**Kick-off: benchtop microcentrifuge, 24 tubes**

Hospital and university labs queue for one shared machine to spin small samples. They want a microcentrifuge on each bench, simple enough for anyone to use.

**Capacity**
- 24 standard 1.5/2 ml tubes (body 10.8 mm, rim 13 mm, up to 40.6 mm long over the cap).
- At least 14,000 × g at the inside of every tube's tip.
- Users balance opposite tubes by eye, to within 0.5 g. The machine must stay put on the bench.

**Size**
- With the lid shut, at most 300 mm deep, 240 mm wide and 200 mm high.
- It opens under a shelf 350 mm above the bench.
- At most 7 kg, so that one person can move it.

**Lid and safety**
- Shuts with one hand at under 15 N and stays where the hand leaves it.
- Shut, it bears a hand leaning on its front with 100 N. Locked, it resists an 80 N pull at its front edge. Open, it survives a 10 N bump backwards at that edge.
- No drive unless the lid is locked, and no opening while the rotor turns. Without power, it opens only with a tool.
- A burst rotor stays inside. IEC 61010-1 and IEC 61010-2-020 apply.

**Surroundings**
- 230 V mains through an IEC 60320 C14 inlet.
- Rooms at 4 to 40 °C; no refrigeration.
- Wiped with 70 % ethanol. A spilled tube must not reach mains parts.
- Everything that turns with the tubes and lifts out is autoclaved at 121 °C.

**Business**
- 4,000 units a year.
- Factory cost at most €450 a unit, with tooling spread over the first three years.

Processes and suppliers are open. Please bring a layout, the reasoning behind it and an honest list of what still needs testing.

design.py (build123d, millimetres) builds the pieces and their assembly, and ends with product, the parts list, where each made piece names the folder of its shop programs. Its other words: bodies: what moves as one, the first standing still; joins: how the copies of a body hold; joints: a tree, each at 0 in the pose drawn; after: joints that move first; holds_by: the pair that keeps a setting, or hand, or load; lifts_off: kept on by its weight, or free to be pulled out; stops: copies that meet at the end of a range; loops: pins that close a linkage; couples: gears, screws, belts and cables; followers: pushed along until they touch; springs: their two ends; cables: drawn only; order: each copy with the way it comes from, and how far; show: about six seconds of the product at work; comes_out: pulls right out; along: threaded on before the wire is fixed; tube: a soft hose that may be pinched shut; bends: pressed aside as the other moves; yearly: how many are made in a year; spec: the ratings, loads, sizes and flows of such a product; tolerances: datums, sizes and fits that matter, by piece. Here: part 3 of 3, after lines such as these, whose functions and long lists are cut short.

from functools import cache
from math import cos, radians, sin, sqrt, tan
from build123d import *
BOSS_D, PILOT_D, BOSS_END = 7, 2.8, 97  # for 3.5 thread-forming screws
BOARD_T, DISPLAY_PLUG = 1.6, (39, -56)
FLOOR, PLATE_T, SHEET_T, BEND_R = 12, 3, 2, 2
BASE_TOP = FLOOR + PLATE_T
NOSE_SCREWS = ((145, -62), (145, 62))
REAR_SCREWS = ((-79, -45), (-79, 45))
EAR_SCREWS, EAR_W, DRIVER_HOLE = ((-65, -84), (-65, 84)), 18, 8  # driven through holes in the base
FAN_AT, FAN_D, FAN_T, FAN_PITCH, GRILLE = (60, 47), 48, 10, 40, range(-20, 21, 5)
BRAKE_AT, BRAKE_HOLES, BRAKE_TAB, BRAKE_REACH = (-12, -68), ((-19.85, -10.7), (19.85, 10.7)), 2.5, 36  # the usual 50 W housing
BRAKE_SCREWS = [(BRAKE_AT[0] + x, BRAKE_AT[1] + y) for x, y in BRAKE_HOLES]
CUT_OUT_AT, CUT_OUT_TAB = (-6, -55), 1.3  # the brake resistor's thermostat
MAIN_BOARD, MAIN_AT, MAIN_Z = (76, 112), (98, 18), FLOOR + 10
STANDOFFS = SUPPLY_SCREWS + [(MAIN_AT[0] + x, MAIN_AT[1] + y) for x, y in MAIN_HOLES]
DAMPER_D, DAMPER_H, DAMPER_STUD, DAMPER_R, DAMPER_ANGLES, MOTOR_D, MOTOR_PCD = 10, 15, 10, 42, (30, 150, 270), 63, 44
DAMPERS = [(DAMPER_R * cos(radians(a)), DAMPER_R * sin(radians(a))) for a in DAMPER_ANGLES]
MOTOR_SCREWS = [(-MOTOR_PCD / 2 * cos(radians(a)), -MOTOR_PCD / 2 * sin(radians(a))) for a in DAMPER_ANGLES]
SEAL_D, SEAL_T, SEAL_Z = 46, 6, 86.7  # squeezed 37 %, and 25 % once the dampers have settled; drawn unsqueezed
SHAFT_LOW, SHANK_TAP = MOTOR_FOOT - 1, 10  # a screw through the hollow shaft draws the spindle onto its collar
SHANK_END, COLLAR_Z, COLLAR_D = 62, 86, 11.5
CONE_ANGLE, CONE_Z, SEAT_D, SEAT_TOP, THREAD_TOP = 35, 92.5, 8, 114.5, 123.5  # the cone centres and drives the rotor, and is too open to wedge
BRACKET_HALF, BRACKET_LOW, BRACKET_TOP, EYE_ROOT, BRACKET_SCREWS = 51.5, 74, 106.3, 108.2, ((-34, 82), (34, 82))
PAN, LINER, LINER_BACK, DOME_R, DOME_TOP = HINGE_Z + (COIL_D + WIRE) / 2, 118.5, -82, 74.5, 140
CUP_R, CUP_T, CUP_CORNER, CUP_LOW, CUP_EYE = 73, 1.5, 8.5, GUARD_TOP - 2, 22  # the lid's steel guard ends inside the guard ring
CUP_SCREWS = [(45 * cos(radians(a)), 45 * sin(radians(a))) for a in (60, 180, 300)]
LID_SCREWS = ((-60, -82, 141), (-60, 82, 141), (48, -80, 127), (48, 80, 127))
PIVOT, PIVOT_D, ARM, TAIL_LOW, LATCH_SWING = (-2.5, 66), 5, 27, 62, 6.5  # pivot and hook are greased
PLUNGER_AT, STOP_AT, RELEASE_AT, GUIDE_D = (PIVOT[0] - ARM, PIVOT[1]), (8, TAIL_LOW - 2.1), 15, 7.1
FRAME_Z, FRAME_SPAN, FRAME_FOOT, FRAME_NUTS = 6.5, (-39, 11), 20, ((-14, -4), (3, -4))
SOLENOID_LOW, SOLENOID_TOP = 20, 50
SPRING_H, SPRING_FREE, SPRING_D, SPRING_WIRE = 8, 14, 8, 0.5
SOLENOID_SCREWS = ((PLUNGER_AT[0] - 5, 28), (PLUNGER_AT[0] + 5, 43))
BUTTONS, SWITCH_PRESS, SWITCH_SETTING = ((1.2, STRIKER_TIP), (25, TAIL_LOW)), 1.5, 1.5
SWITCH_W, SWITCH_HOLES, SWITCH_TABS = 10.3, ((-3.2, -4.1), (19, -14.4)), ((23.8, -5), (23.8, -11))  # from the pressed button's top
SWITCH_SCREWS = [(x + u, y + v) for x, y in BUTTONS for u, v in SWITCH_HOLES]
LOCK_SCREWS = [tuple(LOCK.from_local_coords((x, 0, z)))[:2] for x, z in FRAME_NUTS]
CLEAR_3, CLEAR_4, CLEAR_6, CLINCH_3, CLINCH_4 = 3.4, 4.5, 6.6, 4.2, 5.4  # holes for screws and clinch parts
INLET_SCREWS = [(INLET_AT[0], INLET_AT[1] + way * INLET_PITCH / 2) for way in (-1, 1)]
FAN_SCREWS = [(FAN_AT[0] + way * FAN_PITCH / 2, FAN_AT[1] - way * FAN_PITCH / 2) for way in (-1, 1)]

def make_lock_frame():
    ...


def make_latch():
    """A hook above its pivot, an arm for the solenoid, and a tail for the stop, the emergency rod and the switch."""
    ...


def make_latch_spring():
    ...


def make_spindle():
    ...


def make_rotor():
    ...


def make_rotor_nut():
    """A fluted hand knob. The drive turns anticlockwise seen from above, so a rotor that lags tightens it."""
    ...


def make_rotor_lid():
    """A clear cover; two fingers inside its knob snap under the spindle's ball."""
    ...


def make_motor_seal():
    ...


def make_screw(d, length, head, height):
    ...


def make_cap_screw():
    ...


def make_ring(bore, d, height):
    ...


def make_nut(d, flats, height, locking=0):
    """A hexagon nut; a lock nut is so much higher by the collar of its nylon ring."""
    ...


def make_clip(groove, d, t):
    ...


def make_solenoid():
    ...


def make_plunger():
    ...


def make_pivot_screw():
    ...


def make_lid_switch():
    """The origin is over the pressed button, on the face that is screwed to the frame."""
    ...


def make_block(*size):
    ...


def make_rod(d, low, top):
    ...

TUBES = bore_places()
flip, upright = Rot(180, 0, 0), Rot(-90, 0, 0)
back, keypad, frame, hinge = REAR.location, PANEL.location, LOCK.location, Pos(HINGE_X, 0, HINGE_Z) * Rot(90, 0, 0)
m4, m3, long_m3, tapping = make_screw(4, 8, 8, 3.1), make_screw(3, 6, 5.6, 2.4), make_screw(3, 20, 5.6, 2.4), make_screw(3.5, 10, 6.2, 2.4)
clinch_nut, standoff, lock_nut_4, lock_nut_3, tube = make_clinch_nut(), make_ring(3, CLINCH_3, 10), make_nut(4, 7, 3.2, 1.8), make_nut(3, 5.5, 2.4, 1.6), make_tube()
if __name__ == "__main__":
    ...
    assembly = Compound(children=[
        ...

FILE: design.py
        Pos(0, 0, SHAFT_LOW) * make_ring(SEAT_D, 12, COLLAR_Z - SHAFT_LOW),  # Motor shaft-1
        Pos(0, 0, SHAFT_LOW - 2) * make_ring(5.3, 15, 2),  # Draw washer-1
        Pos(0, 0, SHAFT_LOW - 2) * flip * make_cap_screw(),  # Draw screw, thread lock-1
        Pos(0, 0, SEAL_Z) * make_motor_seal(),  # Motor seal-1
        Location() * make_spindle(),  # Spindle-1
        Location() * make_rotor(),  # Rotor-1
        Location() * make_rotor_nut(),  # Rotor nut-1
        Location() * make_rotor_lid(),  # Rotor lid-1
        *[place * tube for place in TUBES],  # Tube
        frame * Pos(0, 0, FRAME_Z + SHEET_T) * make_lock_frame(),  # Lock frame-1
        frame * Pos(*STOP_AT, FRAME_Z + SHEET_T) * flip * make_ring(3, CLINCH_3, 12),  # Latch stop-1
        frame * Pos(*PIVOT, -SHEET_T / 2) * make_latch(),  # Latch-1
        frame * Pos(*PIVOT, SHEET_T / 2) * make_ring(5.2, 10, FRAME_Z - SHEET_T / 2),  # Latch spacer-1
        frame * Pos(*PIVOT, FRAME_Z) * flip * make_pivot_screw(),  # Pivot screw-1
        frame * make_solenoid(),  # Solenoid-1
        frame * Pos(PLUNGER_AT[0], 0) * upright * make_plunger(),  # Plunger-1
        frame * Pos(*PLUNGER_AT, -3) * make_rod(2, 0, 6),  # Plunger pin-1
        frame * Pos(PLUNGER_AT[0], SOLENOID_TOP) * upright * make_latch_spring(),  # Latch spring-1
        frame * Pos(PLUNGER_AT[0], SOLENOID_TOP + SPRING_H) * upright * make_clip(4, 9, 0.7),  # Plunger clip-1
        *[frame * Pos(*at, FRAME_Z) * make_lid_switch() for at in BUTTONS],  # Lid switch
        *[frame * Pos(x, y - 4, FRAME_Z - SWITCH_W / 2) * upright * make_block(2.8, 4.2, 4) for x, y in BUTTONS],  # Switch button
        *[frame * Pos(*at, FRAME_Z - SWITCH_W) * flip * long_m3 for at in SWITCH_SCREWS],  # Switch screw
        *[Pos(*at, BASE_TOP + SHEET_T) * clinch_nut for at in REAR_SCREWS],  # Clinch nut
        *[back * Pos(*at, SHEET_T) * clinch_nut for at in BRACKET_SCREWS],  # Clinch nut
        *[Pos(*at, BASE_TOP + SHEET_T) * clinch_nut for at in LOCK_SCREWS],  # Clinch nut
        *[Pos(*at, FLOOR) * flip * make_nut(4, 7, 3.2) for at in DAMPERS],  # Damper nut, thread lock
        frame * Pos(*PIVOT, FRAME_Z + SHEET_T) * lock_nut_4,  # Lock nut M4-1
        *[back * Pos(*at, SHEET_T) * lock_nut_3 for at in INLET_SCREWS],  # Lock nut M3
        *[frame * Pos(*at, FRAME_Z + SHEET_T) * lock_nut_3 for at in SWITCH_SCREWS],  # Lock nut M3
        *[back * Pos(*at, SHEET_T + FAN_T) * lock_nut_3 for at in FAN_SCREWS],  # Lock nut M3
        *[Pos(*at, FLOOR - 0.5) * make_ring(4.3, 8, 0.5) for at in NOSE_SCREWS],  # Toothed washer
        *[Pos(*at, FLOOR - 0.5) * flip * m4 for at in NOSE_SCREWS],  # Housing screw
        *[Pos(*at, BASE_TOP + DAMPER_H - under) * flip * make_screw(4, 14, 8, 3.1) for at, under in zip(MOTOR_SCREWS, (1.3, 0, 0))],  # Motor screw, thread lock
        *[Pos(*at, FLOOR) * flip * m4 for at in (*LOCK_SCREWS, *REAR_SCREWS)],  # Screw M4, thread lock
        *[back * Pos(*at, -SHEET_T) * flip * m4 for at in BRACKET_SCREWS],  # Screw M4, thread lock
        *[Pos(*at, MAIN_Z + BOARD_T) * m3 for at in STANDOFFS],  # Screw M3, thread lock
        *[Pos(*at, BASE_TOP + BRAKE_TAB) * m3 for at in BRAKE_SCREWS],  # Screw M3, thread lock
        Pos(*CUT_OUT_AT, BASE_TOP + CUT_OUT_TAB) * m3,  # Screw M3, thread lock-11
        *[frame * Pos(*at, FRAME_Z + SHEET_T) * m3 for at in SOLENOID_SCREWS],  # Screw M3, thread lock
        *[Pos(*at, BOSS_END - SHEET_T) * flip * tapping for at in EAR_SCREWS],  # Tapping screw
        *[Pos(*at) * flip * tapping for at in LID_SCREWS],  # Tapping screw
        *[Pos(*at, DOME_TOP - CUP_T) * flip * tapping for at in CUP_SCREWS],  # Tapping screw
    ])
